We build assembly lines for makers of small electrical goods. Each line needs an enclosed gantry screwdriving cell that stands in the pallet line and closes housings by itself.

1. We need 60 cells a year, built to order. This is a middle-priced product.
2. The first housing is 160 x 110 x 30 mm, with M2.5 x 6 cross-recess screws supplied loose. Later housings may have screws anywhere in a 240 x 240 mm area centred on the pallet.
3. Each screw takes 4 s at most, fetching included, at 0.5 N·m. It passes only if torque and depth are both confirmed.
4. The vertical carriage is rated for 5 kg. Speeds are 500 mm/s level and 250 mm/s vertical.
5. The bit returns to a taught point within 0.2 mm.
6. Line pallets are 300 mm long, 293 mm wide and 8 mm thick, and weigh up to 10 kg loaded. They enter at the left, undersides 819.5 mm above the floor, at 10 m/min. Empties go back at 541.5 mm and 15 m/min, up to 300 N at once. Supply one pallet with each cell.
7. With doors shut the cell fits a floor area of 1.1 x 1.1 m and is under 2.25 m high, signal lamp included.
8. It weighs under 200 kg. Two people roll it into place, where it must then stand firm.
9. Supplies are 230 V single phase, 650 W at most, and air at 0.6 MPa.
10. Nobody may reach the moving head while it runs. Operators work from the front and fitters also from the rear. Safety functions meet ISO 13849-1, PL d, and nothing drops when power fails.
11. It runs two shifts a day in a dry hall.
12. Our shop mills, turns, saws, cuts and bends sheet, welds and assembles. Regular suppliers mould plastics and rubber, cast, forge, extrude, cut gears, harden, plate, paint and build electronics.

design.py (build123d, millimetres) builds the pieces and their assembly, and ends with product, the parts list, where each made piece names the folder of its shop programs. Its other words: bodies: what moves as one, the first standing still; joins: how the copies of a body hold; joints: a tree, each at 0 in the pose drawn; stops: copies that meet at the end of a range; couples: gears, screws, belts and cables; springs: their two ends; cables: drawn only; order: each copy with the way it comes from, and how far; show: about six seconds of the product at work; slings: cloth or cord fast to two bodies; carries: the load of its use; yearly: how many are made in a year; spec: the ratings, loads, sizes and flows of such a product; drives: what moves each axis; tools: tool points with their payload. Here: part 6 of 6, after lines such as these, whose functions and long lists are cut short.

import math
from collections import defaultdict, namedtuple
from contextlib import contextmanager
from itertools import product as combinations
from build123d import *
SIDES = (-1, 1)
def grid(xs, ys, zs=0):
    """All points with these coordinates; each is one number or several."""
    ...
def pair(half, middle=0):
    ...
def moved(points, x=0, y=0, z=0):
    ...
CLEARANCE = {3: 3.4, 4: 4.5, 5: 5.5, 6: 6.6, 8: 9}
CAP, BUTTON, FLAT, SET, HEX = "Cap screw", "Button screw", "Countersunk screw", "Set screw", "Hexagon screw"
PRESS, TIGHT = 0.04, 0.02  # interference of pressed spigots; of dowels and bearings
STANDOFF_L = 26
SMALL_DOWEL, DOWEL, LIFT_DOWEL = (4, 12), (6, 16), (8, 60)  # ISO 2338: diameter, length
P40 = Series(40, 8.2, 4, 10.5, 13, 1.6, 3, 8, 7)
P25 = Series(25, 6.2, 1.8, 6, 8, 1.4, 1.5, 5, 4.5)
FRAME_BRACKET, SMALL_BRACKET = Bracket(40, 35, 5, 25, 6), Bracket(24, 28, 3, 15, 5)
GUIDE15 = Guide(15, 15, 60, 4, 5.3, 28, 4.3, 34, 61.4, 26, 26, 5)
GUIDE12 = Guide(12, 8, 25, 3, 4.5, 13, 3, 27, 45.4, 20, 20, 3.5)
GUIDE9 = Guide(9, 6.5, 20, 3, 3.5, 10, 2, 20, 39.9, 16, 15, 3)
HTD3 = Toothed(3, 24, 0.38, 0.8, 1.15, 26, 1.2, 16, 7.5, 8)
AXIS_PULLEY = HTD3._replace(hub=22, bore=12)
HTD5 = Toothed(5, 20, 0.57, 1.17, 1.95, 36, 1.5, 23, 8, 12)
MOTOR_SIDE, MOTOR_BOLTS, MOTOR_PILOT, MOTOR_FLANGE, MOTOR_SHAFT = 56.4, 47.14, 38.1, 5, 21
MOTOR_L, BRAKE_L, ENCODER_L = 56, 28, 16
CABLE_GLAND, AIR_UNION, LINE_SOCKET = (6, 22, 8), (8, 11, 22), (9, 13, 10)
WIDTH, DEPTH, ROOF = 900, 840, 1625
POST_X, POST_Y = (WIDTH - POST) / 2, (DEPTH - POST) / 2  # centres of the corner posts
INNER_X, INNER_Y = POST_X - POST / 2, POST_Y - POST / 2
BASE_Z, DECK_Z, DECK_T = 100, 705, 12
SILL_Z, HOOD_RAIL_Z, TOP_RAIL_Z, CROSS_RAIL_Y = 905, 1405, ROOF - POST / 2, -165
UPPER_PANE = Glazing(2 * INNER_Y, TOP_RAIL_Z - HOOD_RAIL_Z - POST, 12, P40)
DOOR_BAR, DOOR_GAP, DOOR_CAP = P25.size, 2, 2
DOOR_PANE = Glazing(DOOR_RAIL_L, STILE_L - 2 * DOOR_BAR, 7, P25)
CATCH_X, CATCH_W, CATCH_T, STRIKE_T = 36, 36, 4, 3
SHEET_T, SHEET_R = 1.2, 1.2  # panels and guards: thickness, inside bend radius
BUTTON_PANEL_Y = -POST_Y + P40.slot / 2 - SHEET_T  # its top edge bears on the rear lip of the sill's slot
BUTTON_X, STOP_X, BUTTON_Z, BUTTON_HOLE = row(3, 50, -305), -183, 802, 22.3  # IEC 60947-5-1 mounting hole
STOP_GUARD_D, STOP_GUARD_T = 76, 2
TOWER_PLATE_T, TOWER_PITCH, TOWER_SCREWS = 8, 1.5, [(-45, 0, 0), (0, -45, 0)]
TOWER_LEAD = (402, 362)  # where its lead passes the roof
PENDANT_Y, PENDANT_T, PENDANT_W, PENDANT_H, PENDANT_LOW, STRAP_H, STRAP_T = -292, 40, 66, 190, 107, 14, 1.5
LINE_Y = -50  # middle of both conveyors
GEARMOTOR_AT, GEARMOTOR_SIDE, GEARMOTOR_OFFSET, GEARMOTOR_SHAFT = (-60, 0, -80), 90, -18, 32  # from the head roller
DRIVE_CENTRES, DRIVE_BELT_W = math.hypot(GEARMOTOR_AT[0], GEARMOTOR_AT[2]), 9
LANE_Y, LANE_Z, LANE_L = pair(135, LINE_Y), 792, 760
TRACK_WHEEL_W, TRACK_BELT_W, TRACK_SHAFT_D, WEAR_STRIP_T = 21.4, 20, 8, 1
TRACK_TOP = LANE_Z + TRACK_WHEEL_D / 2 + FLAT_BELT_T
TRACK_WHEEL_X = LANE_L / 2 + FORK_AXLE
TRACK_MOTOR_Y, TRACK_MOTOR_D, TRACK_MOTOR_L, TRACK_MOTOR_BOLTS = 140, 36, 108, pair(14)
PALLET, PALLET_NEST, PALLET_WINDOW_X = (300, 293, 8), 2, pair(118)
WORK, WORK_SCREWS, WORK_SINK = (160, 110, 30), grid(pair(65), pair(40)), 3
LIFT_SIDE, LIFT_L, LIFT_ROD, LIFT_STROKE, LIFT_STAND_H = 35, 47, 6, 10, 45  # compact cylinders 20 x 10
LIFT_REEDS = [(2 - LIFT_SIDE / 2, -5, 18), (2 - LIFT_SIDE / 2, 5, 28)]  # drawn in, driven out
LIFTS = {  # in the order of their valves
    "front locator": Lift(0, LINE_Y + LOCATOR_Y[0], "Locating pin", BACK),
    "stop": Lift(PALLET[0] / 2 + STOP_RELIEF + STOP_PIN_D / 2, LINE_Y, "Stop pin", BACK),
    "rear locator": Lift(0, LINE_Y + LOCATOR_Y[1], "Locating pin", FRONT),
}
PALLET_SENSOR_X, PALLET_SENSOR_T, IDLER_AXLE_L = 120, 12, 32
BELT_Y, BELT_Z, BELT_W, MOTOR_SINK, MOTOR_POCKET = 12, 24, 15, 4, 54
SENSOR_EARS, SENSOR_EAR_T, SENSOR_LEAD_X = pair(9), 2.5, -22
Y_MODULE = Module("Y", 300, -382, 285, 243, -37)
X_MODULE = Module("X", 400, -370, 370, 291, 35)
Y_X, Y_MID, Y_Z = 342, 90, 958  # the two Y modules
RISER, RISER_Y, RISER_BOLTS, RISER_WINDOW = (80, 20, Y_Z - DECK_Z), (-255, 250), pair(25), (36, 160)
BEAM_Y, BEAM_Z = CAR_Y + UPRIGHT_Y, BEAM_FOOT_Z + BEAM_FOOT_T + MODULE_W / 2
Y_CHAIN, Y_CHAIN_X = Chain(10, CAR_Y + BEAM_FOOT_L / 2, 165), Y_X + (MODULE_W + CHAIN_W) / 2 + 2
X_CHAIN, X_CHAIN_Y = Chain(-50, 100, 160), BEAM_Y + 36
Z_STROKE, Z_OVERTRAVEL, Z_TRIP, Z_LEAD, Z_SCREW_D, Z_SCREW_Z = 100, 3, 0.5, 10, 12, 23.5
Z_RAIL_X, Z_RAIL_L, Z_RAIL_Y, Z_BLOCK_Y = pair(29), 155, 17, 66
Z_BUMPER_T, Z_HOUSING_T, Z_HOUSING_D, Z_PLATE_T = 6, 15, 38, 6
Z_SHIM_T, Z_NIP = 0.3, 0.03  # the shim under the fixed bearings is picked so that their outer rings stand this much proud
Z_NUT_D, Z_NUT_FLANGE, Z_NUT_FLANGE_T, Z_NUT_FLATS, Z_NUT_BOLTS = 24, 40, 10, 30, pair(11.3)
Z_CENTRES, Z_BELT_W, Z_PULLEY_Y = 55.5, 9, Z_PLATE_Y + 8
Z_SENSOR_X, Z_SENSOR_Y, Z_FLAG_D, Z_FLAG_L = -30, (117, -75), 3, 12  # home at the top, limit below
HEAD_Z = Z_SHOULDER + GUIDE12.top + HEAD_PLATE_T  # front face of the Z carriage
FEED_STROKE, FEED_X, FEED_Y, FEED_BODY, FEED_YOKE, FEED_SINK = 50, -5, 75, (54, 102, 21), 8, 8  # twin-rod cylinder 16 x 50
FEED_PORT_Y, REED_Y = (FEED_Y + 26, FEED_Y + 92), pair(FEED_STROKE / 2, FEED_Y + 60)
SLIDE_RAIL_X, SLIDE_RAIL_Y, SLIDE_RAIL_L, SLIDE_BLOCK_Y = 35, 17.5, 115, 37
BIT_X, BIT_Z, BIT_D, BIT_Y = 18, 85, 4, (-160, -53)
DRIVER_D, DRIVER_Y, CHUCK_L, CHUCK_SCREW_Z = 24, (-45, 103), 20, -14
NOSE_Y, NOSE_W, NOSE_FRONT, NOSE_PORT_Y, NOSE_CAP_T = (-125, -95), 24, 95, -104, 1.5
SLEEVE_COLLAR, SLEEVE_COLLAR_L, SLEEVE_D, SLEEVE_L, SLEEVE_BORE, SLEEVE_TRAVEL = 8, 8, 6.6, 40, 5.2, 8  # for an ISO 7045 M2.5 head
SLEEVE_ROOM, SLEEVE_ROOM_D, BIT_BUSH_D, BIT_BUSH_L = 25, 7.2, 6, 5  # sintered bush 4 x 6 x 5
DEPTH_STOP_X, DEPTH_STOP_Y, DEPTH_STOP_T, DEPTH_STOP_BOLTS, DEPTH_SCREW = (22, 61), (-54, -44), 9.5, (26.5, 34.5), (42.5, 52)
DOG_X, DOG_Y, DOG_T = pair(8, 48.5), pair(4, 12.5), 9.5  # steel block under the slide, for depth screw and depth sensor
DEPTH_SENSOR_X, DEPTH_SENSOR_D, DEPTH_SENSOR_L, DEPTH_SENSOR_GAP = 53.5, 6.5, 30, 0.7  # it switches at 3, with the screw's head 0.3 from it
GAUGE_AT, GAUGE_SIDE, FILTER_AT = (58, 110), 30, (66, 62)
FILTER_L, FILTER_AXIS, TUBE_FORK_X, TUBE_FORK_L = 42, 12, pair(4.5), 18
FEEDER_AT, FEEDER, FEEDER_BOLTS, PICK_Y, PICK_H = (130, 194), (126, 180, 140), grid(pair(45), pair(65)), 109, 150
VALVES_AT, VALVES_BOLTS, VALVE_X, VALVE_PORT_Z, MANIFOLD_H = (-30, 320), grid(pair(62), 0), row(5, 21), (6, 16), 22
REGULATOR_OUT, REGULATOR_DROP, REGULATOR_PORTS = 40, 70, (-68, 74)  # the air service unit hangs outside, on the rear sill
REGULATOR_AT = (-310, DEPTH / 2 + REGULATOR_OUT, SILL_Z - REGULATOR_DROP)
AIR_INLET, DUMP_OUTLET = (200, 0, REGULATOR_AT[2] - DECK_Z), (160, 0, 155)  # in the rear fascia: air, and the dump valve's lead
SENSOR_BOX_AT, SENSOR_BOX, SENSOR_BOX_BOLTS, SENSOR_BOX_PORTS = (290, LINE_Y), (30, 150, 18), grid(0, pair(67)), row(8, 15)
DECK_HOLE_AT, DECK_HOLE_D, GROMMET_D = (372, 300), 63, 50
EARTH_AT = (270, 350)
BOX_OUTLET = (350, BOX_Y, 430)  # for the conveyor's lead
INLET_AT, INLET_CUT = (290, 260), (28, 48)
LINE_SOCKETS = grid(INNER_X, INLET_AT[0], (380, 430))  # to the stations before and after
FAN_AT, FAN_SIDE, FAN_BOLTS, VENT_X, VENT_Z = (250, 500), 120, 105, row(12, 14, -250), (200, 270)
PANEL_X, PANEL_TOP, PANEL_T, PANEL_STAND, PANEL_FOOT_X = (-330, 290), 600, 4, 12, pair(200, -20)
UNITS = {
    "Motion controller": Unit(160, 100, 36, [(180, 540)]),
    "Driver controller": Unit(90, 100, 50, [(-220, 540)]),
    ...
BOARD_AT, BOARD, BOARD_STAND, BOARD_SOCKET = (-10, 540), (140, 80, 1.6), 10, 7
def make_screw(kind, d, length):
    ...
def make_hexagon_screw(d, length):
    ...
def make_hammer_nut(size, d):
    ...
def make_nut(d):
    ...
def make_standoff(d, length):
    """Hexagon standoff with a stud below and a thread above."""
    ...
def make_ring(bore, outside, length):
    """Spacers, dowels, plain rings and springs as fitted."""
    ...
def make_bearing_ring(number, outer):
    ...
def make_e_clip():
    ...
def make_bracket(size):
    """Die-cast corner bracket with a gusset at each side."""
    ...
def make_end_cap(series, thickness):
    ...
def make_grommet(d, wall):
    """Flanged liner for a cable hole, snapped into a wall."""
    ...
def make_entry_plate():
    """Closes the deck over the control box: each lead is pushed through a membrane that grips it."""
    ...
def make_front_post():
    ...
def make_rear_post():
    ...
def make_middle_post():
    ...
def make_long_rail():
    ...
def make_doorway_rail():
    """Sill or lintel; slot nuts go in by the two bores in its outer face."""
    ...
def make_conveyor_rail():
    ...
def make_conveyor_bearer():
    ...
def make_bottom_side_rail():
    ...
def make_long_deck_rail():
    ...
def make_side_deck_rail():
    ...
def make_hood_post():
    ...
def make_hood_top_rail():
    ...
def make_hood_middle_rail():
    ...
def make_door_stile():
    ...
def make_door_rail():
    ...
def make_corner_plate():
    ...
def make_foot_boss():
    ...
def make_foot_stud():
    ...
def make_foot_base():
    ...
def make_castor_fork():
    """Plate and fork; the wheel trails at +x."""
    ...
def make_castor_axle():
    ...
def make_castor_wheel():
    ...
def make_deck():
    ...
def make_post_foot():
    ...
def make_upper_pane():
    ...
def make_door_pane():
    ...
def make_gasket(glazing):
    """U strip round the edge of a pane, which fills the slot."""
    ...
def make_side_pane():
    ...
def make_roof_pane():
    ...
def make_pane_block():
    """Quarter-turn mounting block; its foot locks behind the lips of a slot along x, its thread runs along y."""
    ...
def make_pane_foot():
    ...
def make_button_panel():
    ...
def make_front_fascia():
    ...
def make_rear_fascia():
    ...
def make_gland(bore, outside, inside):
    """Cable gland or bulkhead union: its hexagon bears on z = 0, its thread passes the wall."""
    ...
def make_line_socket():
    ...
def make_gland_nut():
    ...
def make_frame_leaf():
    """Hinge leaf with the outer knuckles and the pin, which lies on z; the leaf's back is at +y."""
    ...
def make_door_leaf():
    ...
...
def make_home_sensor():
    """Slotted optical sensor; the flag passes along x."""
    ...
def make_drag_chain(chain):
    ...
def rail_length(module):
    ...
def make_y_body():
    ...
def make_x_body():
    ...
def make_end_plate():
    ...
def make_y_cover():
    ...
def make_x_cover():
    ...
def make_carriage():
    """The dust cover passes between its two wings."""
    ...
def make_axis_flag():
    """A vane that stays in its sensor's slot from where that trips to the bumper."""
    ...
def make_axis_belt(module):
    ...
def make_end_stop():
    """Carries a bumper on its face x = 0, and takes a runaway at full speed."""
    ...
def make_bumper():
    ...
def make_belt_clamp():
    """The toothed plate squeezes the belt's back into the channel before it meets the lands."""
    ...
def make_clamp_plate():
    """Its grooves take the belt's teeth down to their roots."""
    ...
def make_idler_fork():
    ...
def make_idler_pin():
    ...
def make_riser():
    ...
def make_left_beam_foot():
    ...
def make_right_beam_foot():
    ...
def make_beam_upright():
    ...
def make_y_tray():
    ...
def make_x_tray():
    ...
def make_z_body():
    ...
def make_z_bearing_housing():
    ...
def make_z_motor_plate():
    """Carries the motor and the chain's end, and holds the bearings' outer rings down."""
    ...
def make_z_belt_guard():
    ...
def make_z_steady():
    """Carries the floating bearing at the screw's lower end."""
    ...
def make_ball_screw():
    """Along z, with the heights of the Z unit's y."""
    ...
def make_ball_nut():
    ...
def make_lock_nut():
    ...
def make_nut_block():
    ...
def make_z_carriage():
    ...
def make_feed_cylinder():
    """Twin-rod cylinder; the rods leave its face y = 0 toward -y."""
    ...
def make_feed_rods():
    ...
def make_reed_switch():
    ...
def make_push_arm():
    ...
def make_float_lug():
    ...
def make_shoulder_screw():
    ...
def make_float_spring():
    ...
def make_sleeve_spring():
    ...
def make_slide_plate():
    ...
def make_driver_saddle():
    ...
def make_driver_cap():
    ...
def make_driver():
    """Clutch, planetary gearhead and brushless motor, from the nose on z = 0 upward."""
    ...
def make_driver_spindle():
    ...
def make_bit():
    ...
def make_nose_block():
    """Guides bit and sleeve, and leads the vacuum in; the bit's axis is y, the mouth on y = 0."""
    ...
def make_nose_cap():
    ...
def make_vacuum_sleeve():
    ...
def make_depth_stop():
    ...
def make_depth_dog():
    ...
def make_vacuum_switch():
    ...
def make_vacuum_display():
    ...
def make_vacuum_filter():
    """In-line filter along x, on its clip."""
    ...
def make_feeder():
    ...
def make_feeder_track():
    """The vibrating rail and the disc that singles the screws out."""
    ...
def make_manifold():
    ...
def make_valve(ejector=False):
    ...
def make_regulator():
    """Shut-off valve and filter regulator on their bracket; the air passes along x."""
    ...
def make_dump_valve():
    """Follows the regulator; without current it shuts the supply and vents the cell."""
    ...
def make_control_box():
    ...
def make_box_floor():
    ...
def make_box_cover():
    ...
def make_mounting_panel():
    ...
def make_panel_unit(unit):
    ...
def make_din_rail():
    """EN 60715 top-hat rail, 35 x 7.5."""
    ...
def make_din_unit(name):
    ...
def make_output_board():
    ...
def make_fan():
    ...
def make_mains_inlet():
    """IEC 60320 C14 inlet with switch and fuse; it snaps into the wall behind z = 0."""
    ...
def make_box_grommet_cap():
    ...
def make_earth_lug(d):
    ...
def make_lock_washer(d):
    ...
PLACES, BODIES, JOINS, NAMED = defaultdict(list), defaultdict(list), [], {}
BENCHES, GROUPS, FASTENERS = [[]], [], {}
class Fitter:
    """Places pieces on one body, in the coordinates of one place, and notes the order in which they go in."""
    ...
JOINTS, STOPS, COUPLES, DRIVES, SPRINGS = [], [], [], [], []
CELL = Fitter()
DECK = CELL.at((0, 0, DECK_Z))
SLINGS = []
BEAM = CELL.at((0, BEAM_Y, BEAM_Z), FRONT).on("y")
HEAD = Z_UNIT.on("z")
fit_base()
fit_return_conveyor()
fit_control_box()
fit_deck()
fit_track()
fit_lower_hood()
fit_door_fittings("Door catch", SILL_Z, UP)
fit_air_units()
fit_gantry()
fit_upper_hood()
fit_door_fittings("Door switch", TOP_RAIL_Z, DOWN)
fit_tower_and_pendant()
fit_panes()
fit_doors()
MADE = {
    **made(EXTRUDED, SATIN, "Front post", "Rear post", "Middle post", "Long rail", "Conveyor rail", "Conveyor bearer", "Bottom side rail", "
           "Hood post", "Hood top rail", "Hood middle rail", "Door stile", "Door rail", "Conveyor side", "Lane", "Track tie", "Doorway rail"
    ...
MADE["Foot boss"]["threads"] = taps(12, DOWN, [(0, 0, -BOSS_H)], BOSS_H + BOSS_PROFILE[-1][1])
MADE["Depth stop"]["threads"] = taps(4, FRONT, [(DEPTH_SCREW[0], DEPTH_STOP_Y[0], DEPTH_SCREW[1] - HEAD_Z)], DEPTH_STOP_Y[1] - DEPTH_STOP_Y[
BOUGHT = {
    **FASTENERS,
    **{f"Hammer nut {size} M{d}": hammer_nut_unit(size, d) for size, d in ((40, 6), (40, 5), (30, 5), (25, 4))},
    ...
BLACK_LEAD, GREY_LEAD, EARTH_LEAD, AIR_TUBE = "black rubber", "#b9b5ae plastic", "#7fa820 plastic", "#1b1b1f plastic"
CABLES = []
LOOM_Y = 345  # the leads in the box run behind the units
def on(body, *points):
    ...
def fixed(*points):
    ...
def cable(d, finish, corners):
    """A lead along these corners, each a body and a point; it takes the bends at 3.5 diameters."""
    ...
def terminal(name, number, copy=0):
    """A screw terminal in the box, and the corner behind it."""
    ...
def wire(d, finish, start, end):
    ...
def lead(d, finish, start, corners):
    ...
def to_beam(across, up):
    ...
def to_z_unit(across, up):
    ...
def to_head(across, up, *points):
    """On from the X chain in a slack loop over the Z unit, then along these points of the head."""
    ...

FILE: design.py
def lay_power():
    inlet = [(INNER_X - 26, *INLET_AT), (INNER_X - 70, *INLET_AT), (INNER_X - 70, LOOM_Y, INLET_AT[1])]
    lugs = [Fitter(place).point((12, 0, 4)) for place in PLACES["Earth lug"]]
    panel_lug, wall_lug, cover_lug = ([p, (p[0], LOOM_Y, p[2])] for p in lugs[:3])
    wall_lug[1:] = moved(wall_lug, x=-30)
    for start in (moved(inlet, z=-14), wall_lug, cover_lug):
        wire(3, EARTH_LEAD, start, panel_lug)
    wire(7, BLACK_LEAD, inlet, terminal("Line filter", 0))
    wire(7, BLACK_LEAD, terminal("Line filter", 3), terminal("Breaker", 1))
    wire(6, BLACK_LEAD, terminal("Breaker", 2), terminal("Logic supply", 0))
    wire(6, BLACK_LEAD, terminal("Logic supply", 8), terminal("Terminal row", 1))
    for k, load in enumerate((terminal("Motion controller", 13), terminal("Safety relay", 7), terminal("Output board", 0))):
        wire(4, BLACK_LEAD, terminal("Terminal row", 3 + 2 * k), load)
    switched = [(6, terminal("Breaker", 0), 0, [terminal("Drive supply", 0)]),
                (4, terminal("Terminal row", 9), 4, [terminal("Driver controller", 0), terminal("Track drive", 0), terminal("Stepper drive", 1, 2)])]
    for d, source, pole, loads in switched:  # mains and 24 V each pass both contactors, one after the other
        wire(d, BLACK_LEAD, source, terminal("Contactor", pole + 1, 0))
        wire(d, BLACK_LEAD, terminal("Contactor", pole, 0), terminal("Contactor", pole + 1, 1))
        for load in loads:
            wire(d, BLACK_LEAD, terminal("Contactor", pole, 1), load)
    for k in range(2):
        wire(3, GREY_LEAD, terminal("Safety relay", 2), terminal("Contactor", 7, k))  # coil
        wire(3, GREY_LEAD, terminal("Safety relay", 4), terminal("Contactor", 6, k))  # mirror contact
    for k in range(3):
        wire(5, BLACK_LEAD, terminal("Drive supply", 8), terminal("Stepper drive", 0, k))
        wire(3, GREY_LEAD, terminal("Motion controller", k), terminal("Stepper drive", 0, k))  # with the 24 V for its logic
        wire(3, GREY_LEAD, terminal("Safety relay", 6), terminal("Stepper drive", 0, k))  # safe torque off
    wire(3, GREY_LEAD, terminal("Motion controller", 10), terminal("Safety relay", 0))
    for unit in (terminal("Safety relay", 5), terminal("Motion controller", 11)):  # the pendant's cores
        wire(3, GREY_LEAD, terminal("Terminal row", 13), unit)
    wire(4, GREY_LEAD, terminal("Motion controller", 14), terminal("Output board", 1))
    wire(3, GREY_LEAD, terminal("Motion controller", 12), terminal("Driver controller", 2))
    wire(3, GREY_LEAD, terminal("Output board", 5), terminal("Track drive", 2))
    for point in moved(LINE_SOCKETS, x=-LINE_SOCKET[2]):
        socket = [point, *moved([point], x=-30), (point[0] - 30, LOOM_Y, point[2])]
        for unit in (terminal("Output board", 4), terminal("Motion controller", 9)):
            wire(3, GREY_LEAD, unit, socket)
    fan = (FAN_AT[0] - FAN_SIDE / 2, DEPTH / 2 - 12, FAN_AT[1] - 40)
    wire(3, BLACK_LEAD, terminal("Terminal row", 11), [fan, *moved([fan], x=-30)])
    x, y, z = BOX_OUTLET
    controller = Fitter(PLACES["Speed controller"][0]).point((0, 110, 20))
    motor = Fitter(PLACES["Gear motor"][0]).point((GEARMOTOR_OFFSET, -20, -165))
    cable(6, BLACK_LEAD, fixed(*terminal("Contactor", 0, 1), (x, LOOM_Y, z), (x, y - 60, z), (controller[0], controller[1] + 40, controller[2] + 20), (controller[0], controller[1] + 20, controller[2]), controller))
    cable(6, BLACK_LEAD, fixed(*moved([controller], x=-14), *moved([controller], -14, 95), *moved([motor], y=30), motor))


def lay_gantry():
    y_motor, x_motor, z_motor = (Fitter(place) for place in (*PLACES["Axis encoder"], *PLACES["Z encoder"]))
    y_home, x_home, z_home, y_limit, x_limit, z_limit = (Fitter(place) for place in PLACES["Home sensor"] + PLACES["Limit sensor"])
    side, middle, back = MOTOR_SIDE / 2, -ENCODER_L / 2, -ENCODER_L
    lead(7, BLACK_LEAD, terminal("Stepper drive", 1, 0), fixed(y_motor.point((0, 0, back - 50)), y_motor.point((0, 0, back))))
    way = to_beam(10, -2)
    x, _, z = way[-1][1]
    plug = x_motor.point((side, 0, middle))
    lead(7, BLACK_LEAD, terminal("Stepper drive", 1, 1), way + on("y", (x, plug[1], z), (plug[0] + 35, plug[1], plug[2]), plug))
    way = to_z_unit(-10, -2)
    x, y, z = way[-1][1]
    plug = z_motor.point((0, side, middle))
    lead(7, BLACK_LEAD, terminal("Stepper drive", 1, 2), way + on("x", (x + 40, y, z), (x + 40, plug[1], z - 40), (x + 40, plug[1], plug[2]), plug))
    top = DRIVER_Y[1] + 10
    lead(5, GREY_LEAD, terminal("Driver controller", 5), to_head(-3.5, -3, (BIT_X + 50, top + 92, BIT_Z - 25), (BIT_X, top + 82, BIT_Z)) + on("float", HEAD.point((BIT_X, top, BIT_Z))))
    out = [(SENSOR_LEAD_X, 0, -30), (SENSOR_LEAD_X, 0, 2), (-13, 0, 2)]  # through the module's floor, and under the flag's path
    lead(3, BLACK_LEAD, terminal("Motion controller", 3), fixed(y_home.point((SENSOR_LEAD_X, 0, -160)), *map(y_home.point, out[1:])))
    window = grid(Y_X, (RISER_Y[1] + 30, y_limit.point(out[0])[1]), Y_Z - 70)  # through the rear riser
    lead(3, BLACK_LEAD, terminal("Motion controller", 3), fixed(*window, *map(y_limit.point, out)))
    for sensor, place, clear in ((x_home, (11, 4.5), 20), (x_limit, (7.7, 6.2), 28)):
        way = to_beam(*place)
        x, y, z = way[-1][1]
        hole = sensor.point(out[0])
        behind = [(x, y + clear, z), (hole[0], y + clear, z + 5), (hole[0], hole[1] + 15, z + 5), (hole[0], hole[1] + 15, hole[2])]
        lead(3, BLACK_LEAD, terminal("Motion controller", 4), way + on("y", *behind, *map(sensor.point, out[1:])))
    level = z_home.point()[2]
    for sensor, place, clear, down in ((z_home, (-11, 4.5), 20, False), (z_limit, (-4.5, 1.2), 26, True)):
        way = to_z_unit(*place)
        x, y, z = way[-1][1]
        end, rear = sensor.point((0, 6, 8)), BEAM_Y + 32 - clear
        around = [(x + clear, y, z), (x + clear, rear, level), (end[0] - clear, rear, level), (end[0] - clear, end[1], level)] + [(end[0] - clear, *end[1:])] * down
        lead(3, BLACK_LEAD, terminal("Motion controller", 5), way + on("x", *around, end))
    edge, level, crown = FEED_X + FEED_BODY[0] / 2, HEAD_Z + FEED_BODY[2] / 2, FEED_Y + FEED_BODY[1] + 15
    for k, y in enumerate(REED_Y):
        x = edge + 16 - 5 * k
        lead(3, BLACK_LEAD, terminal("Motion controller", 6 + k), to_head(-7 + 4 * k, 4.5, (x, crown, level), (x, y, level), (edge, y, level)))
    gauge = (GAUGE_AT[0] + 6, GAUGE_AT[1] + GAUGE_SIDE / 2, level)
    lead(3, BLACK_LEAD, terminal("Motion controller", 8), to_head(1, 4.5, (gauge[0], crown, level), gauge))
    x, y, z = DEPTH_SENSOR_X, DOG_Y[0] - FEED_STROKE - DEPTH_SENSOR_GAP - DEPTH_SENSOR_L, HEAD_Z + DEPTH_STOP_T / 2
    lead(3, BLACK_LEAD, terminal("Motion controller", 8), to_head(0, 1.2, (x + 16, crown, z - 22), (x + 16, y - 15, z - 22), (x, y - 15, z), (x, y, z)))  # behind the Z carriage


def valve_port(station, upper):
    """Out of a fitting of the valve bank, toward the front."""
    x, y, z = VALVES_AT[0] + VALVE_X[station], VALVES_AT[1] - 36, DECK_Z + VALVE_PORT_Z[upper]
    return [(x, y, z), (x, y - (16 if upper else 30), z)]


def lay_air():
    (x, y, z), union = REGULATOR_AT, -AIR_INLET[0]
    inlet = (VALVES_AT[0] - 84, VALVES_AT[1] + 14, DECK_Z + 11)
    cable(8, AIR_TUBE, fixed((x + REGULATOR_PORTS[1], y, z), (union, y, z), (union, DEPTH / 2 + AIR_UNION[1], z)))
    cable(8, AIR_TUBE, fixed((union, DEPTH / 2 - AIR_UNION[2], z), (union, inlet[1], z), (union, inlet[1], inlet[2]), inlet))

    def up_to_chain(station, upper, rise):
        port = valve_port(station, upper)
        x, y, _ = port[-1]
        return fixed(*port, (x, y, DECK_Z + rise), (x, DECK_HOLE_AT[1], DECK_Z + rise), (Y_X - 50, DECK_HOLE_AT[1], DECK_Z + rise))

    x, level, crown = FEED_X - FEED_BODY[0] / 2 - 9, HEAD_Z + FEED_BODY[2] / 2, FEED_Y + FEED_BODY[1] + 32
    low, high = (y + 15 for y in FEED_PORT_Y)
    cable(4, AIR_TUBE, up_to_chain(3, True, 80) + to_head(1.5, -3, (x, crown, level), (x, high, level)))
    cable(4, AIR_TUBE, up_to_chain(3, False, 86) + to_head(6, -5.5, (x - 12, crown + 5, level), (x - 12, low + 40, level), (x, low + 14, level), (x, low, level)))
    x, z = FILTER_AT[0] + FILTER_AXIS, HEAD_Z + FILTER_AXIS
    below, above = pair(FILTER_L / 2, FILTER_AT[1])
    fork, (behind, before) = above + TUBE_FORK_L, (z + dz for dz in TUBE_FORK_X)
    cable(4, AIR_TUBE, up_to_chain(4, True, 92) + to_head(5.5, 2.5, (x, crown - 15, behind), (x, fork, behind)))
    port, bow = (GAUGE_AT[0] - 8, GAUGE_AT[1] + GAUGE_SIDE / 2, before), GAUGE_AT[1] + 42
    cable(4, AIR_TUBE, on("z", *map(HEAD.point, ((x, fork, before), (x, bow, before), (port[0], bow, before), port))))
    elbow, bow = BIT_X + NOSE_W / 2 + 9, BIT_Z + 55  # this tube bows forward, for the slide's stroke
    upper = map(HEAD.point, ((x, below, z), (x, below - 22, z), (x - 8, -5, bow)))
    lower = map(HEAD.point, ((elbow + 9, NOSE_PORT_Y + 60, bow), (elbow, NOSE_PORT_Y + 38, BIT_Z), (elbow, NOSE_PORT_Y + 15, BIT_Z)))
    cable(4, AIR_TUBE, on("z", *upper) + on("float", *lower))
    for station, lift in enumerate(LIFTS.values()):
        for upper, z in zip((True, False), LIFT_PORT_Z):
            port, end = valve_port(station, upper)[0], (lift.x + 15, lift.y + lift.facing[1] * (LIFT_SIDE / 2 + 9), DECK_Z + LIFT_STAND_H + z)
            out = end[0] + (25 if upper else 33)
            cable(4, AIR_TUBE, fixed(port, (port[0], end[1], port[2]), (out, end[1], port[2]), (out, end[1], end[2]), end))


def lay_cell():
    def along_deck(x, *points):
        low = DECK_Z + 4
        return fixed((x + 30, DECK_HOLE_AT[1], DECK_Z + 45), (x, DECK_HOLE_AT[1] - 20, low), (x, points[0][1], low), *points)

    def up_the_corner(y, top):
        return fixed((TOWER_LEAD[0], y, DECK_Z + 110), (TOWER_LEAD[0], y, top))

    def sensor_lead(port, *points):
        x, y, z = SENSOR_BOX_AT[0], SENSOR_BOX_AT[1] + SENSOR_BOX_PORTS[port], DECK_Z + SENSOR_BOX[2] + 6
        cable(3, BLACK_LEAD, fixed(*points, (x - 90, points[-1][1], z + 18), (x, y, z + 18), (x, y, z)))

    lug = (EARTH_AT[0] + 16, EARTH_AT[1], DECK_Z + 2)
    lead(3, EARTH_LEAD, terminal("Terminal row", 0), fixed(*moved([lug], 45, 0, 25), *moved([lug], 18), lug))
    motor = (TRACK_WHEEL_X, TRACK_MOTOR_Y + TRACK_MOTOR_L, LANE_Z)
    lead(4, BLACK_LEAD, terminal("Track drive", 4), fixed(*moved([motor], y=40), motor))
    feeder = (FEEDER_AT[0] + 40, FEEDER_AT[1] + FEEDER[1] / 2, DECK_Z + 35)
    lead(4, BLACK_LEAD, terminal("Output board", 2), fixed(*moved([feeder], y=25), feeder))
    y, z = VALVES_AT[1] + 43, DECK_Z + MANIFOLD_H + 42.5
    lead(5, BLACK_LEAD, terminal("Output board", 3), fixed((Y_X - 60, y, z), (VALVES_AT[0] + VALVE_X[0], y, z)))
    x, z, coil = -DUMP_OUTLET[0], DECK_Z + DUMP_OUTLET[2], (REGULATOR_AT[0] + 51, REGULATOR_AT[1], REGULATOR_AT[2] + 40)
    lead(5, BLACK_LEAD, terminal("Contactor", 4, 1), fixed((Y_X - 60, y + 12, z - 70), (x, y + 12, z - 70), (x, y + 12, z), (x, coil[1] + 10, z), *moved([coil], 30), coil))
    x, y, z = SENSOR_BOX_AT[0], SENSOR_BOX_AT[1] + SENSOR_BOX[1] / 2, DECK_Z + SENSOR_BOX[2] / 2
    lead(5, BLACK_LEAD, terminal("Motion controller", 9), along_deck(270, (x, y + 50, DECK_Z + 4), (x, y + 20, z), (x, y, z)))
    x, y, z = PALLET_SENSOR_X, LANE_Y[0] + (P25.size + PALLET_SENSOR_T) / 2, LANE_Z + P25.size / 2 - 18
    sensor_lead(0, (x, y, z), (x, y, DECK_Z + 42))
    for k, place in enumerate(PLACES["Lift cylinder"]):
        for j, (x, y, z) in enumerate(LIFT_REEDS):  # round the side without ports
            out, past = x - 16 - 4 * j, -LIFT_SIDE / 2 - 14 - 4 * j
            sensor_lead(1 + 2 * k + j, *map(Fitter(place).point, ((x - 2, y, z - 8), (out, y, z - 8), (out, past, -3))))
    y, z = BUTTON_PANEL_Y + 42, BUTTON_Z - 15
    start, pause, reset = BUTTON_X
    lead(5, BLACK_LEAD, terminal("Motion controller", 10), along_deck(230, (pause + 8, y + 60, DECK_Z + 4), (pause + 8, y + 60, z), (pause + 8, y, z)))
    cable(3, BLACK_LEAD, fixed((pause - 8, y, z), (pause - 8, y + 28, z), (start + 8, y + 28, z), (start + 8, y, z)))
    lead(3, BLACK_LEAD, terminal("Safety relay", 0), along_deck(240, (reset + 8, y + 50, DECK_Z + 4), (reset + 8, y + 50, z), (reset + 8, y, z)))
    lead(4, BLACK_LEAD, terminal("Safety relay", 1), along_deck(250, (STOP_X, y + 40, DECK_Z + 4), (STOP_X, y + 40, z), (STOP_X, y - STOP_GUARD_T, z)))
    x, y, z = INNER_X - PENDANT_T / 2, PENDANT_Y, HOOD_RAIL_Z + STRAP_H / 2 - PENDANT_LOW - 42
    slack = grid(-140, (20 - INNER_Y + 36, 20 - INNER_Y), DECK_Z + 4)  # a loose bight behind the fascia lets the pendant come out through the door
    hanging = [*slack, (INNER_X - 12, 20 - INNER_Y, DECK_Z + 4), (INNER_X - 6, 8 - INNER_Y, SILL_Z + 30), (x + 6, y - 45, z - 170), (x, y, z - 25), (x, y, z)]
    lead(5, GREY_LEAD, terminal("Terminal row", 13), along_deck(260, *hanging))
    x, y, z = CATCH_X + CATCH_W / 2, INNER_Y - CATCH_T / 2, TOP_RAIL_Z - 30  # the four door switches in series
    lead(3, BLACK_LEAD, terminal("Safety relay", 3), up_the_corner(y - 4, z) + fixed((x + 60, y, z), (x, y, z)))
    cable(3, BLACK_LEAD, fixed((-x, y, z), (8 - INNER_X, y, z), (8 - INNER_X, -y, z), (-x, -y, z)))
    for side in SIDES:
        cable(3, BLACK_LEAD, fixed(*grid(pair(x - CATCH_W), side * y, z)))
    pole = (POST_X - 7, POST_Y - 7, ROOF + TOWER_PLATE_T + 10)
    lead(4, GREY_LEAD, terminal("Motion controller", 14), up_the_corner(TOWER_LEAD[1], pole[2]) + fixed(pole))


# Supply rails; each lead has all its cores, and the 230 V leads their earth
#   230 V 6 A   inlet with switch and fuse, line filter, breaker: logic supply; by both contactors in series the drive supply and the speed controller of the 40 W gear motor
#   48 V 7.3 A  drive supply, three stepper drives of 7 A peak on 1.5 mm2
#   24 V 8.8 A  logic supply, fused terminals: motion controller, the drives' logic, safety relay, output board, fan;
#               by both contactors in series the driver controller, the track drive, the Z brake and the dump valve
#   earth       inlet to the panel's stud; from there to box and cover, and by the rail's terminals to the deck
# Loads and signals
#   Y, X, Z motors   a stepper drive each; one cable carries phases (3 A on 0.75 mm2) and encoder; X passes the Y chain, Z both
#   Z brake          brake output of the Z drive, in the motor's cable
#   screwdriver      driver controller, through both chains and the loop over the head
#   track motor      track drive, limited to 2 A
#   feeder, valves, ready and busy for the line, run and slow for the track drive   output board, 0.5 A a channel, fused at 3 A; the two locators' valves share one
#   signal tower     outputs of the motion controller, so that it stays lit at a stop
#   three home and three limit sensors, two feed reeds, depth sensor, vacuum switch, start, pause, "pallet offered" and "next station free"   inputs of the motion controller
#   pallet sensor, two reeds on each of the three lift cylinders   the same, by the sensor box
#   A screw is good if torque and depth are both reached; the head moves only with both locators out, the track only with both drawn in
# Stop circuit, two channels throughout
#   The stop buttons of panel and pendant and the four door switches reach the safety relay. It takes the drives' torque off and drops both contactors:
#   all motors stop, the brake closes and the dump valve vents the air. The other valves keep their state, so that no cylinder starts, and the encoders keep their count.
#   It comes on again only by the reset button, and only if both mirror contacts show the contactors open.
#   With the pendant's key at teach, its enabling switch stands in for the door switches, and the motion controller jogs the axes at 50 mm/s at most.
# Air: 0.5 MPa, shut-off valve, filter regulator, dump valve, valve bank; two throttled tubes each to stop, locators and feed; vacuum from the ejector through the filter to the nose
lay_power()
lay_gantry()
lay_air()
lay_cell()


def copies(name, piece):
    return [place * piece for place in PLACES[name]]


if __name__ == "__main__":
    assembly = Compound(children=[
        *copies("Bottom side rail", make_bottom_side_rail()),  # Bottom side rail
        *copies("Middle post", make_middle_post()),  # Middle post
        *copies("Conveyor bearer", make_conveyor_bearer()),  # Conveyor bearer
        *copies("Side deck rail", make_side_deck_rail()),  # Side deck rail
        *copies("Front post", make_front_post()),  # Front post
        *copies("Rear post", make_rear_post()),  # Rear post
        *copies("Frame bracket", make_bracket(FRAME_BRACKET)),  # Frame bracket
        *copies("Long rail", make_long_rail()),  # Long rail
        *copies("Conveyor rail", make_conveyor_rail()),  # Conveyor rail
        *copies("Long deck rail", make_long_deck_rail()),  # Long deck rail
        *copies("Corner plate", make_corner_plate()),  # Corner plate
        *copies("Foot boss", make_foot_boss()),  # Foot boss
        *copies("Castor fork", make_castor_fork()),  # Castor fork
        *copies("Castor wheel", make_castor_wheel()),  # Castor wheel
        *copies("Castor axle", make_castor_axle()),  # Castor axle
        *copies("Foot stud", make_foot_stud()),  # Foot stud
        *copies("Foot base", make_foot_base()),  # Foot base
        *copies("Slider bed", make_slider_bed()),  # Slider bed
        *copies("Conveyor side", make_conveyor_side()),  # Conveyor side
        *copies("Conveyor bracket", make_bracket(SMALL_BRACKET)),  # Conveyor bracket
        *copies("Roller", make_roller()),  # Roller
        *copies("Roller stub", make_roller_stub()),  # Roller stub
        *copies("Bearing 6001 inner", make_bearing_ring("6001", outer=False)),  # Bearing 6001 inner
        *copies("Bearing 6001 outer", make_bearing_ring("6001", outer=True)),  # Bearing 6001 outer
        *copies("Tail plate", make_tail_plate()),  # Tail plate
        *copies("Drive stub", make_drive_stub()),  # Drive stub
        *copies("Drive plate", make_drive_plate()),  # Drive plate
        *copies("Head plate", make_head_plate()),  # Head plate
        *copies("Take-up block", make_take_up_block()),  # Take-up block
        *copies("Return belt", make_return_belt()),  # Return belt
        *copies("Gear motor", make_gearmotor()),  # Gear motor
        *copies("Gear motor shaft", make_gearmotor_shaft()),  # Gear motor shaft
        *copies("Conveyor pulley", make_pulley(HTD5, DRIVE_BELT_W)),  # Conveyor pulley
        *copies("Conveyor drive belt", make_toothed_belt(HTD5, DRIVE_BELT_W, DRIVE_CENTRES)),  # Conveyor drive belt
        *copies("Standoff M4", make_standoff(4, STANDOFF_L)),  # Standoff M4
        *copies("Drive guard", make_drive_guard()),  # Drive guard
        *copies("Speed controller", make_speed_controller()),  # Speed controller
        *copies("Speed knob", make_controller_knob()),  # Speed knob
        *copies("Controller cover", make_controller_cover()),  # Controller cover
        *copies("Box floor", make_box_floor()),  # Box floor
        *copies("Control box", make_control_box()),  # Control box
        *copies("Panel spacer", make_ring(CLEARANCE[6], 14, PANEL_STAND)),  # Panel spacer
        *copies("Mounting panel", make_mounting_panel()),  # Mounting panel
        *copies("Motion controller", make_panel_unit(UNITS["Motion controller"])),  # Motion controller
        *copies("Driver controller", make_panel_unit(UNITS["Driver controller"])),  # Driver controller
        *copies("Track drive", make_panel_unit(UNITS["Track drive"])),  # Track drive
        *copies("Stepper drive", make_panel_unit(UNITS["Stepper drive"])),  # Stepper drive
        *copies("Drive supply", make_panel_unit(UNITS["Drive supply"])),  # Drive supply
        *copies("Logic supply", make_panel_unit(UNITS["Logic supply"])),  # Logic supply
        *copies("Line filter", make_panel_unit(UNITS["Line filter"])),  # Line filter
        *copies("DIN rail", make_din_rail()),  # DIN rail
        *copies("Breaker", make_din_unit("Breaker")),  # Breaker
        *copies("Contactor", make_din_unit("Contactor")),  # Contactor
        *copies("Safety relay", make_din_unit("Safety relay")),  # Safety relay
        *copies("Terminal row", make_din_unit("Terminal row")),  # Terminal row
        *copies("Standoff M3", make_standoff(3, BOARD_STAND)),  # Standoff M3
        *copies("Output board", make_output_board()),  # Output board
        *copies("Earth lug", make_earth_lug(5)),  # Earth lug
        *copies("Lock washer", make_lock_washer(5)),  # Lock washer
        *copies("Box grommet", make_grommet(GROMMET_D, SHEET_T)),  # Box grommet
        *copies("Box grommet cap", make_box_grommet_cap()),  # Box grommet cap
        *copies("Cable gland", make_gland(*CABLE_GLAND)),  # Cable gland
        *copies("Line socket", make_line_socket()),  # Line socket
        *copies("Gland nut", make_gland_nut()),  # Gland nut
        *copies("Mains inlet", make_mains_inlet()),  # Mains inlet
        *copies("Box cover", make_box_cover()),  # Box cover
        *copies("Fan", make_fan()),  # Fan
        *copies("Deck", make_deck()),  # Deck
        *copies("Riser", make_riser()),  # Riser
        *copies("Lift stand", make_lift_stand()),  # Lift stand
        *copies("Lift cylinder", make_lift_cylinder()),  # Lift cylinder
        *copies("Lift rod", make_lift_rod()),  # Lift rod
        *copies("Locating pin", make_locating_pin()),  # Locating pin
        *copies("Throttle elbow", make_air_elbow(throttle=True)),  # Throttle elbow
        *copies("Stop pin", make_stop_pin()),  # Stop pin
        *copies("Sensor box", make_sensor_box()),  # Sensor box
        *copies("Screw feeder", make_feeder()),  # Screw feeder
        *copies("Feeder track", make_feeder_track()),  # Feeder track
        *copies("Deck grommet", make_entry_plate()),  # Deck grommet
        *copies("Pane foot", make_pane_foot()),  # Pane foot
        *copies("Lane", make_lane()),  # Lane
        *copies("Track tie", make_track_tie()),  # Track tie
        *copies("Wear strip", make_wear_strip()),  # Wear strip
        *copies("Idler end", make_idler_end()),  # Idler end
        *copies("Drive end", make_drive_end()),  # Drive end
        *copies("Track idler", make_track_idler()),  # Track idler
        *copies("Idler axle", make_ring(0, TRACK_SHAFT_D, IDLER_AXLE_L)),  # Idler axle
        *copies("Flanged bush", make_flanged_bush()),  # Flanged bush
        *copies("Pallet guide", make_pallet_guide()),  # Pallet guide
        *copies("Track leg", make_track_leg()),  # Track leg
        *copies("Pallet sensor", make_pallet_sensor()),  # Pallet sensor
        *copies("Track wheel", make_track_wheel()),  # Track wheel
        *copies("Track belt", make_track_belt()),  # Track belt
        *copies("Track shaft", make_track_shaft()),  # Track shaft
        *copies("Coupling", make_coupling()),  # Coupling
        *copies("Track motor stand", make_track_motor_stand()),  # Track motor stand
        *copies("Track motor", make_track_motor()),  # Track motor
        *copies("Track motor shaft", make_track_motor_shaft()),  # Track motor shaft
        *copies("Pallet", make_pallet()),  # Pallet
        *copies("Locating bush", make_locating_bush()),  # Locating bush
        *copies("Slotted bush", make_slotted_bush()),  # Slotted bush
        *copies("Work", make_work()),  # Work
        *copies("Post foot", make_post_foot()),  # Post foot
        *copies("Hood post", make_hood_post()),  # Hood post
        *copies("Button panel", make_button_panel()),  # Button panel
        *copies("Button barrel", make_button_barrel()),  # Button barrel
        *copies("Start lens", make_button_lens()),  # Start lens
        *copies("Button nut", make_button_nut()),  # Button nut
        *copies("Button contacts", make_contact_block()),  # Button contacts
        *copies("Pause lens", make_button_lens()),  # Pause lens
        *copies("Reset lens", make_button_lens()),  # Reset lens
        *copies("Stop guard", make_stop_guard()),  # Stop guard
        *copies("Stop barrel", make_button_barrel()),  # Stop barrel
        *copies("Stop head", make_stop_head()),  # Stop head
        *copies("Stop nut", make_button_nut()),  # Stop nut
        *copies("Stop contacts", make_contact_block()),  # Stop contacts
        *copies("Front fascia", make_front_fascia()),  # Front fascia
        *copies("Rear fascia", make_rear_fascia()),  # Rear fascia
        *copies("Air union", make_gland(*AIR_UNION)),  # Air union
        *copies("Doorway rail", make_doorway_rail()),  # Doorway rail
        *copies("Door catch", make_door_catch()),  # Door catch
        *copies("Valve", make_valve()),  # Valve
        *copies("Vacuum ejector", make_valve(ejector=True)),  # Vacuum ejector
        *copies("Manifold", make_manifold()),  # Manifold
        *copies("Filter regulator", make_regulator()),  # Filter regulator
        *copies("Dump valve", make_dump_valve()),  # Dump valve
        *copies("Y body", make_y_body()),  # Y body
        *copies("Y rail", make_rail(GUIDE15, rail_length(Y_MODULE))),  # Y rail
        *copies("Guide block 15", make_guide_block(GUIDE15)),  # Guide block 15
        *copies("End stop", make_end_stop()),  # End stop
        *copies("Bumper", make_bumper()),  # Bumper
        *copies("Carriage", make_carriage()),  # Carriage
        *copies("End plate", make_end_plate()),  # End plate
        *copies("Y cover", make_y_cover()),  # Y cover
        *copies("Left beam foot", make_left_beam_foot()),  # Left beam foot
        *copies("Beam upright", make_beam_upright()),  # Beam upright
        *copies("Belt clamp", make_belt_clamp()),  # Belt clamp
        *copies("Clamp plate", make_clamp_plate()),  # Clamp plate
        *copies("Axis flag", make_axis_flag()),  # Axis flag
        *copies("Home sensor", make_home_sensor()),  # Home sensor
        *copies("Limit sensor", make_home_sensor()),  # Limit sensor
        *copies("Axis gearhead", make_gearhead()),  # Axis gearhead
        *copies("Gearhead shaft", make_gearhead_shaft()),  # Gearhead shaft
        *copies("Axis motor", make_stepper(MOTOR_L)),  # Axis motor
        *copies("Axis rotor", make_rotor(MOTOR_L, 8)),  # Axis rotor
        *copies("Axis encoder", make_motor_end(ENCODER_L, 9)),  # Axis encoder

        *copies("Axis pulley", make_pulley(AXIS_PULLEY, BELT_W)),  # Axis pulley
        *copies("Idler fork", make_idler_fork()),  # Idler fork
        *copies("Bearing 698 inner", make_bearing_ring("698", outer=False)),  # Bearing 698 inner
        *copies("Bearing 698 outer", make_bearing_ring("698", outer=True)),  # Bearing 698 outer
        *copies("Idler pin", make_idler_pin()),  # Idler pin
        *copies("E-clip", make_e_clip()),  # E-clip
        *copies("Y belt", make_axis_belt(Y_MODULE)),  # Y belt
        *copies("Right beam foot", make_right_beam_foot()),  # Right beam foot
        *copies("X body", make_x_body()),  # X body
        *copies("X rail", make_rail(GUIDE15, rail_length(X_MODULE))),  # X rail
        *copies("X belt", make_axis_belt(X_MODULE)),  # X belt
        *copies("X cover", make_x_cover()),  # X cover
        *copies("X tray", make_x_tray()),  # X tray
        *copies("Y tray", make_y_tray()),  # Y tray
        *copies("Z body", make_z_body()),  # Z body
        *copies("Z rail", make_rail(GUIDE12, Z_RAIL_L)),  # Z rail
        *copies("Guide block 12", make_guide_block(GUIDE12)),  # Guide block 12
        *copies("Z steady", make_z_steady()),  # Z steady
        *copies("Bearing 688 inner", make_bearing_ring("688", outer=False)),  # Bearing 688 inner
        *copies("Bearing 688 outer", make_bearing_ring("688", outer=True)),  # Bearing 688 outer
        *copies("Z bumper", make_ring(Z_SCREW_D + 1, Z_NUT_D, Z_BUMPER_T)),  # Z bumper
        *copies("Ball screw", make_ball_screw()),  # Ball screw
        *copies("Ball nut", make_ball_nut()),  # Ball nut
        *copies("Nut block", make_nut_block()),  # Nut block
        *copies("Z bearing housing", make_z_bearing_housing()),  # Z bearing housing
        *copies("Bearing shim", make_ring(16, 21.9, Z_SHIM_T)),  # Bearing shim
        *copies("Bearing 7900 inner", make_bearing_ring("7900", outer=False)),  # Bearing 7900 inner
        *copies("Bearing 7900 outer", make_bearing_ring("7900", outer=True)),  # Bearing 7900 outer
        *copies("Lock nut", make_lock_nut()),  # Lock nut
        *copies("Z motor plate", make_z_motor_plate()),  # Z motor plate
        *copies("Z brake", make_motor_end(BRAKE_L, BRAKE_L)),  # Z brake
        *copies("Z encoder", make_motor_end(ENCODER_L, 9)),  # Z encoder
        *copies("Z motor", make_stepper(MOTOR_L)),  # Z motor
        *copies("Z rotor", make_rotor(MOTOR_L, BRAKE_L + 8)),  # Z rotor
        *copies("Z pulley", make_pulley(HTD3, Z_BELT_W)),  # Z pulley
        *copies("Z belt", make_toothed_belt(HTD3, Z_BELT_W, Z_CENTRES)),  # Z belt
        *copies("Z belt guard", make_z_belt_guard()),  # Z belt guard
        *copies("Z carriage", make_z_carriage()),  # Z carriage
        *copies("Z flag", make_ring(0, Z_FLAG_D, Z_FLAG_L)),  # Z flag
        *copies("Vacuum switch", make_vacuum_switch()),  # Vacuum switch
        *copies("Vacuum display", make_vacuum_display()),  # Vacuum display
        *copies("Vacuum filter", make_vacuum_filter()),  # Vacuum filter
        *copies("Tube fork", make_tube_fork()),  # Tube fork
        *copies("Slide rail", make_rail(GUIDE9, SLIDE_RAIL_L)),  # Slide rail
        *copies("Guide block 9", make_guide_block(GUIDE9)),  # Guide block 9
        *copies("Depth stop", make_depth_stop()),  # Depth stop
        *copies("Depth sensor", make_ring(0, DEPTH_SENSOR_D, DEPTH_SENSOR_L)),  # Depth sensor
        *copies("Feed cylinder", make_feed_cylinder()),  # Feed cylinder
        *copies("Feed rods", make_feed_rods()),  # Feed rods
        *copies("Reed switch", make_reed_switch()),  # Reed switch
        *copies("Push arm", make_push_arm()),  # Push arm
        *copies("Slide plate", make_slide_plate()),  # Slide plate
        *copies("Depth dog", make_depth_dog()),  # Depth dog
        *copies("Float lug", make_float_lug()),  # Float lug
        *copies("Nose block", make_nose_block()),  # Nose block
        *copies("Bit bush", make_ring(BIT_D + 0.06, BIT_BUSH_D + PRESS, BIT_BUSH_L)),  # Bit bush
        *copies("Driver saddle", make_driver_saddle()),  # Driver saddle
        *copies("Sleeve spring", make_sleeve_spring()),  # Sleeve spring
        *copies("Vacuum sleeve", make_vacuum_sleeve()),  # Vacuum sleeve
        *copies("Nose cap", make_nose_cap()),  # Nose cap
        *copies("Air elbow", make_air_elbow()),  # Air elbow
        *copies("Float spring", make_float_spring()),  # Float spring
        *copies("Shoulder screw", make_shoulder_screw()),  # Shoulder screw
        *copies("Driver", make_driver()),  # Driver
        *copies("Driver spindle", make_driver_spindle()),  # Driver spindle
        *copies("Bit", make_bit()),  # Bit
        *copies("Driver cap", make_driver_cap()),  # Driver cap
        *copies("Y chain", make_drag_chain(Y_CHAIN)),  # Y chain
        *copies("X chain", make_drag_chain(X_CHAIN)),  # X chain
        *copies("Hood middle rail", make_hood_middle_rail()),  # Hood middle rail
        *copies("Upper pane", make_upper_pane()),  # Upper pane
        *copies("Upper gasket", make_gasket(UPPER_PANE)),  # Upper gasket
        *copies("Hood top rail", make_hood_top_rail()),  # Hood top rail
        *copies("Post cap", make_end_cap(P40, 4)),  # Post cap
        *copies("Door switch", make_door_switch()),  # Door switch
        *copies("Tower plate", make_tower_plate()),  # Tower plate
        *copies("Tower base", make_tower_base()),  # Tower base
        *copies("Tower ring", make_tower_ring()),  # Tower ring
        *copies("Green lens", make_tower_lens()),  # Green lens
        *copies("Amber lens", make_tower_lens()),  # Amber lens
        *copies("Red lens", make_tower_lens()),  # Red lens
        *copies("Tower cap", make_tower_cap()),  # Tower cap
        *copies("Pendant strap", make_pendant_strap()),  # Pendant strap
        *copies("Pendant case", make_pendant_case()),  # Pendant case
        *copies("Pendant keypad", make_pendant_keypad()),  # Pendant keypad
        *copies("Pendant plug", make_pendant_plug()),  # Pendant plug
        *copies("Pendant stop", make_pendant_stop()),  # Pendant stop
        *copies("Pane block", make_pane_block()),  # Pane block
        *copies("Side pane", make_side_pane()),  # Side pane
        *copies("Roof pane", make_roof_pane()),  # Roof pane
        *copies("Door rail", make_door_rail()),  # Door rail
        *copies("Door stile", make_door_stile()),  # Door stile
        *copies("Door pane", make_door_pane()),  # Door pane
        *copies("Door gasket", make_gasket(DOOR_PANE)),  # Door gasket
        *copies("Stile cap", make_end_cap(P25, DOOR_CAP)),  # Stile cap
        *copies("Handle", make_handle()),  # Handle
        *copies("Handle cap", make_handle_cap()),  # Handle cap
        *copies("Strike", make_strike()),  # Strike
        *copies("Door magnet", make_strike()),  # Door magnet
        *copies("Frame leaf", make_frame_leaf()),  # Frame leaf
        *copies("Door leaf", make_door_leaf()),  # Door leaf
        *copies("Hammer nut 40 M6", make_hammer_nut(40, 6)),  # Hammer nut 40 M6
        *copies("Nut M12", make_nut(12)),  # Nut M12
        *copies("Hammer nut 30 M5", make_hammer_nut(30, 5)),  # Hammer nut 30 M5
        *copies("Hammer nut 40 M5", make_hammer_nut(40, 5)),  # Hammer nut 40 M5
        *copies("Nut M5", make_nut(5)),  # Nut M5
        *copies("Nut M4", make_nut(4)),  # Nut M4
        *copies("Hammer nut 25 M4", make_hammer_nut(25, 4)),  # Hammer nut 25 M4
        *copies("Nut M3", make_nut(3)),  # Nut M3
        *copies("Nut M6", make_nut(6)),  # Nut M6
        *copies("Dowel 4x12", make_ring(0, *SMALL_DOWEL)),  # Dowel 4x12
        *copies("Dowel 6x16", make_ring(0, *DOWEL)),  # Dowel 6x16
        *copies("Dowel 8x60", make_ring(0, *LIFT_DOWEL)),  # Dowel 8x60
        *copies("Button screw M3x6", make_screw(BUTTON, 3, 6)),  # Button screw M3x6
        *copies("Button screw M3x8", make_screw(BUTTON, 3, 8)),  # Button screw M3x8
        *copies("Button screw M3x16", make_screw(BUTTON, 3, 16)),  # Button screw M3x16
        *copies("Button screw M4x6", make_screw(BUTTON, 4, 6)),  # Button screw M4x6
        *copies("Button screw M4x8", make_screw(BUTTON, 4, 8)),  # Button screw M4x8
        *copies("Button screw M4x10", make_screw(BUTTON, 4, 10)),  # Button screw M4x10
        *copies("Button screw M4x12", make_screw(BUTTON, 4, 12)),  # Button screw M4x12
        *copies("Button screw M5x8", make_screw(BUTTON, 5, 8)),  # Button screw M5x8
        *copies("Button screw M5x10", make_screw(BUTTON, 5, 10)),  # Button screw M5x10
        *copies("Button screw M5x12", make_screw(BUTTON, 5, 12)),  # Button screw M5x12
        *copies("Button screw M5x16", make_screw(BUTTON, 5, 16)),  # Button screw M5x16
        *copies("Button screw M6x25", make_screw(BUTTON, 6, 25)),  # Button screw M6x25
        *copies("Button screw M8x20", make_screw(BUTTON, 8, 20)),  # Button screw M8x20
        *copies("Cap screw M3x6", make_screw(CAP, 3, 6)),  # Cap screw M3x6
        *copies("Cap screw M3x8", make_screw(CAP, 3, 8)),  # Cap screw M3x8
        *copies("Cap screw M3x10", make_screw(CAP, 3, 10)),  # Cap screw M3x10
        *copies("Cap screw M3x12", make_screw(CAP, 3, 12)),  # Cap screw M3x12
        *copies("Cap screw M3x20", make_screw(CAP, 3, 20)),  # Cap screw M3x20
        *copies("Cap screw M3x25", make_screw(CAP, 3, 25)),  # Cap screw M3x25
        *copies("Cap screw M4x10", make_screw(CAP, 4, 10)),  # Cap screw M4x10
        *copies("Cap screw M4x12", make_screw(CAP, 4, 12)),  # Cap screw M4x12
        *copies("Cap screw M4x16", make_screw(CAP, 4, 16)),  # Cap screw M4x16
        *copies("Cap screw M4x20", make_screw(CAP, 4, 20)),  # Cap screw M4x20
        *copies("Cap screw M4x25", make_screw(CAP, 4, 25)),  # Cap screw M4x25
        *copies("Cap screw M5x10", make_screw(CAP, 5, 10)),  # Cap screw M5x10
        *copies("Cap screw M5x12", make_screw(CAP, 5, 12)),  # Cap screw M5x12
        *copies("Cap screw M5x16", make_screw(CAP, 5, 16)),  # Cap screw M5x16
        *copies("Cap screw M5x25", make_screw(CAP, 5, 25)),  # Cap screw M5x25
        *copies("Cap screw M5x30", make_screw(CAP, 5, 30)),  # Cap screw M5x30
        *copies("Cap screw M5x65", make_screw(CAP, 5, 65)),  # Cap screw M5x65
        *copies("Cap screw M6x10", make_screw(CAP, 6, 10)),  # Cap screw M6x10
        *copies("Cap screw M6x16", make_screw(CAP, 6, 16)),  # Cap screw M6x16
        *copies("Cap screw M6x20", make_screw(CAP, 6, 20)),  # Cap screw M6x20
        *copies("Cap screw M6x90", make_screw(CAP, 6, 90)),  # Cap screw M6x90
        *copies("Cap screw M8x20", make_screw(CAP, 8, 20)),  # Cap screw M8x20
        *copies("Cap screw M8x25", make_screw(CAP, 8, 25)),  # Cap screw M8x25
        *copies("Countersunk screw M4x8", make_screw(FLAT, 4, 8)),  # Countersunk screw M4x8
        *copies("Countersunk screw M4x10", make_screw(FLAT, 4, 10)),  # Countersunk screw M4x10
        *copies("Countersunk screw M4x16", make_screw(FLAT, 4, 16)),  # Countersunk screw M4x16
        *copies("Countersunk screw M5x16", make_screw(FLAT, 5, 16)),  # Countersunk screw M5x16
        *copies("Countersunk screw M6x20", make_screw(FLAT, 6, 20)),  # Countersunk screw M6x20
        *copies("Countersunk screw M8x30", make_screw(FLAT, 8, 30)),  # Countersunk screw M8x30
        *copies("Hexagon screw M4x35", make_hexagon_screw(4, 35)),  # Hexagon screw M4x35
        *copies("Hexagon screw M5x12", make_hexagon_screw(5, 12)),  # Hexagon screw M5x12
        *copies("Set screw M3x4", make_screw(SET, 3, 4)),  # Set screw M3x4
        *copies("Set screw M4x5", make_screw(SET, 4, 5)),  # Set screw M4x5
        *copies("Set screw M4x6", make_screw(SET, 4, 6)),  # Set screw M4x6
        *copies("Set screw M4x8", make_screw(SET, 4, 8)),  # Set screw M4x8
        *copies("Set screw M5x8", make_screw(SET, 5, 8)),  # Set screw M5x8
    ])

BIT_TIP = HEAD.point((BIT_X, BIT_Y[0], BIT_Z))
SLEEVE_TIP_Z = BIT_TIP[2] - (BIT_Y[0] - NOSE_Y[0] + SLEEVE_L)
WORK_TOP = TRACK_TOP + PALLET[2] - PALLET_NEST + WORK[2]
VACUUM = {"of": "air", "bar": 0.8, "in": HEAD.point((BIT_X, NOSE_Y[0] - SLEEVE_L + 1, BIT_Z)), "out": HEAD.point((BIT_X + NOSE_W / 4, NOSE_PORT_Y, BIT_Z))}  # holds the screw in the sleeve
SEAT_Z = WORK_TOP - WORK_SINK  # where the screws' heads seat
SCREW_L, SCREW_PITCH, SCREW_RECESS, FLOAT_LEFT = 6, 0.45, 1, 2  # M2.5 x 6; the bit's tip over its seat; float when it is home
APPROACH = BIT_TIP[2] - SEAT_Z - SCREW_RECESS - FEED_STROKE + FLOAT_LEFT  # Z goes down by this, and the cylinder does its whole stroke


def over(x, y):
    return {"x": x - BIT_TIP[0], "y": y - BIT_TIP[1]}


def cycle(count, hole):
    """Picks a screw from the presenter and drives it: the float spring keeps the bit in its head."""
    sleeve = BIT_TIP[2] - SLEEVE_TIP_Z - SCREW_RECESS
    return [
        (over(FEEDER_AT[0], PICK_Y), 0.7),
        ({"z": DECK_Z + PICK_H + 0.5 - SLEEVE_TIP_Z}, 0.3),
        ({"z": 0}, 0.3),
        (over(hole[0], LINE_Y + hole[1]), 0.7),
        ({"z": -APPROACH, "feed": FEED_STROKE, "float": FLOAT_LEFT + SCREW_L}, 0.3),
        ({"float": FLOAT_LEFT, "sleeve": sleeve, "spindle": round(360 * SCREW_L / SCREW_PITCH) * (count + 1)}, 0.8),
        ({"z": 0, "feed": 0, "float": 0, "sleeve": 0}, 0.3),
    ]


def show():
    steps = [{"move": {"front left door": angle, "front right door": angle}, "seconds": 0.6} for angle in (100, 0)]
    leave = [({"x": 0, "y": 0, **{name: -LIFT_STROKE for name in LIFTS}}, 0.5), ({"track": 180}, 0.5)]
    clock = 0
    for move, seconds in cycle(0, WORK_SCREWS[-1]) + cycle(1, WORK_SCREWS[0]) + leave:
        clock += seconds
        steps.append({"move": {**move, "return belt": round(400 * clock)}, "seconds": seconds})
    return steps


product = {
    "name": "Enclosed inline gantry screwdriving cell",
    "yearly": 60,
    "pieces": {**MADE, **BOUGHT},
    "bodies": {"frame": [], **{body: names for body, names in BODIES.items() if body != "frame"}},
    "joins": JOINS,
    "joints": JOINTS,
    "stops": STOPS,
    "couples": COUPLES,
    "slings": SLINGS,
    "springs": SPRINGS,
    "drives": DRIVES,
    "tools": [{"on": "Bit-1", "at": BIT_TIP, "payload_kg": 5}],  # the rating of the Z carriage, taken at the bit
    "cables": CABLES,
    "order": BENCHES[0],
    "show": show(),
    "carries": [{"on": ["Pallet-1"], "newtons": 100}, {"on": ["Slider bed-1"], "newtons": 300}],
    "spec": {"size": [None, None, 2008], "grams": 157000, "volts": 230, "watts": 650, "flows": [VACUUM]},
}
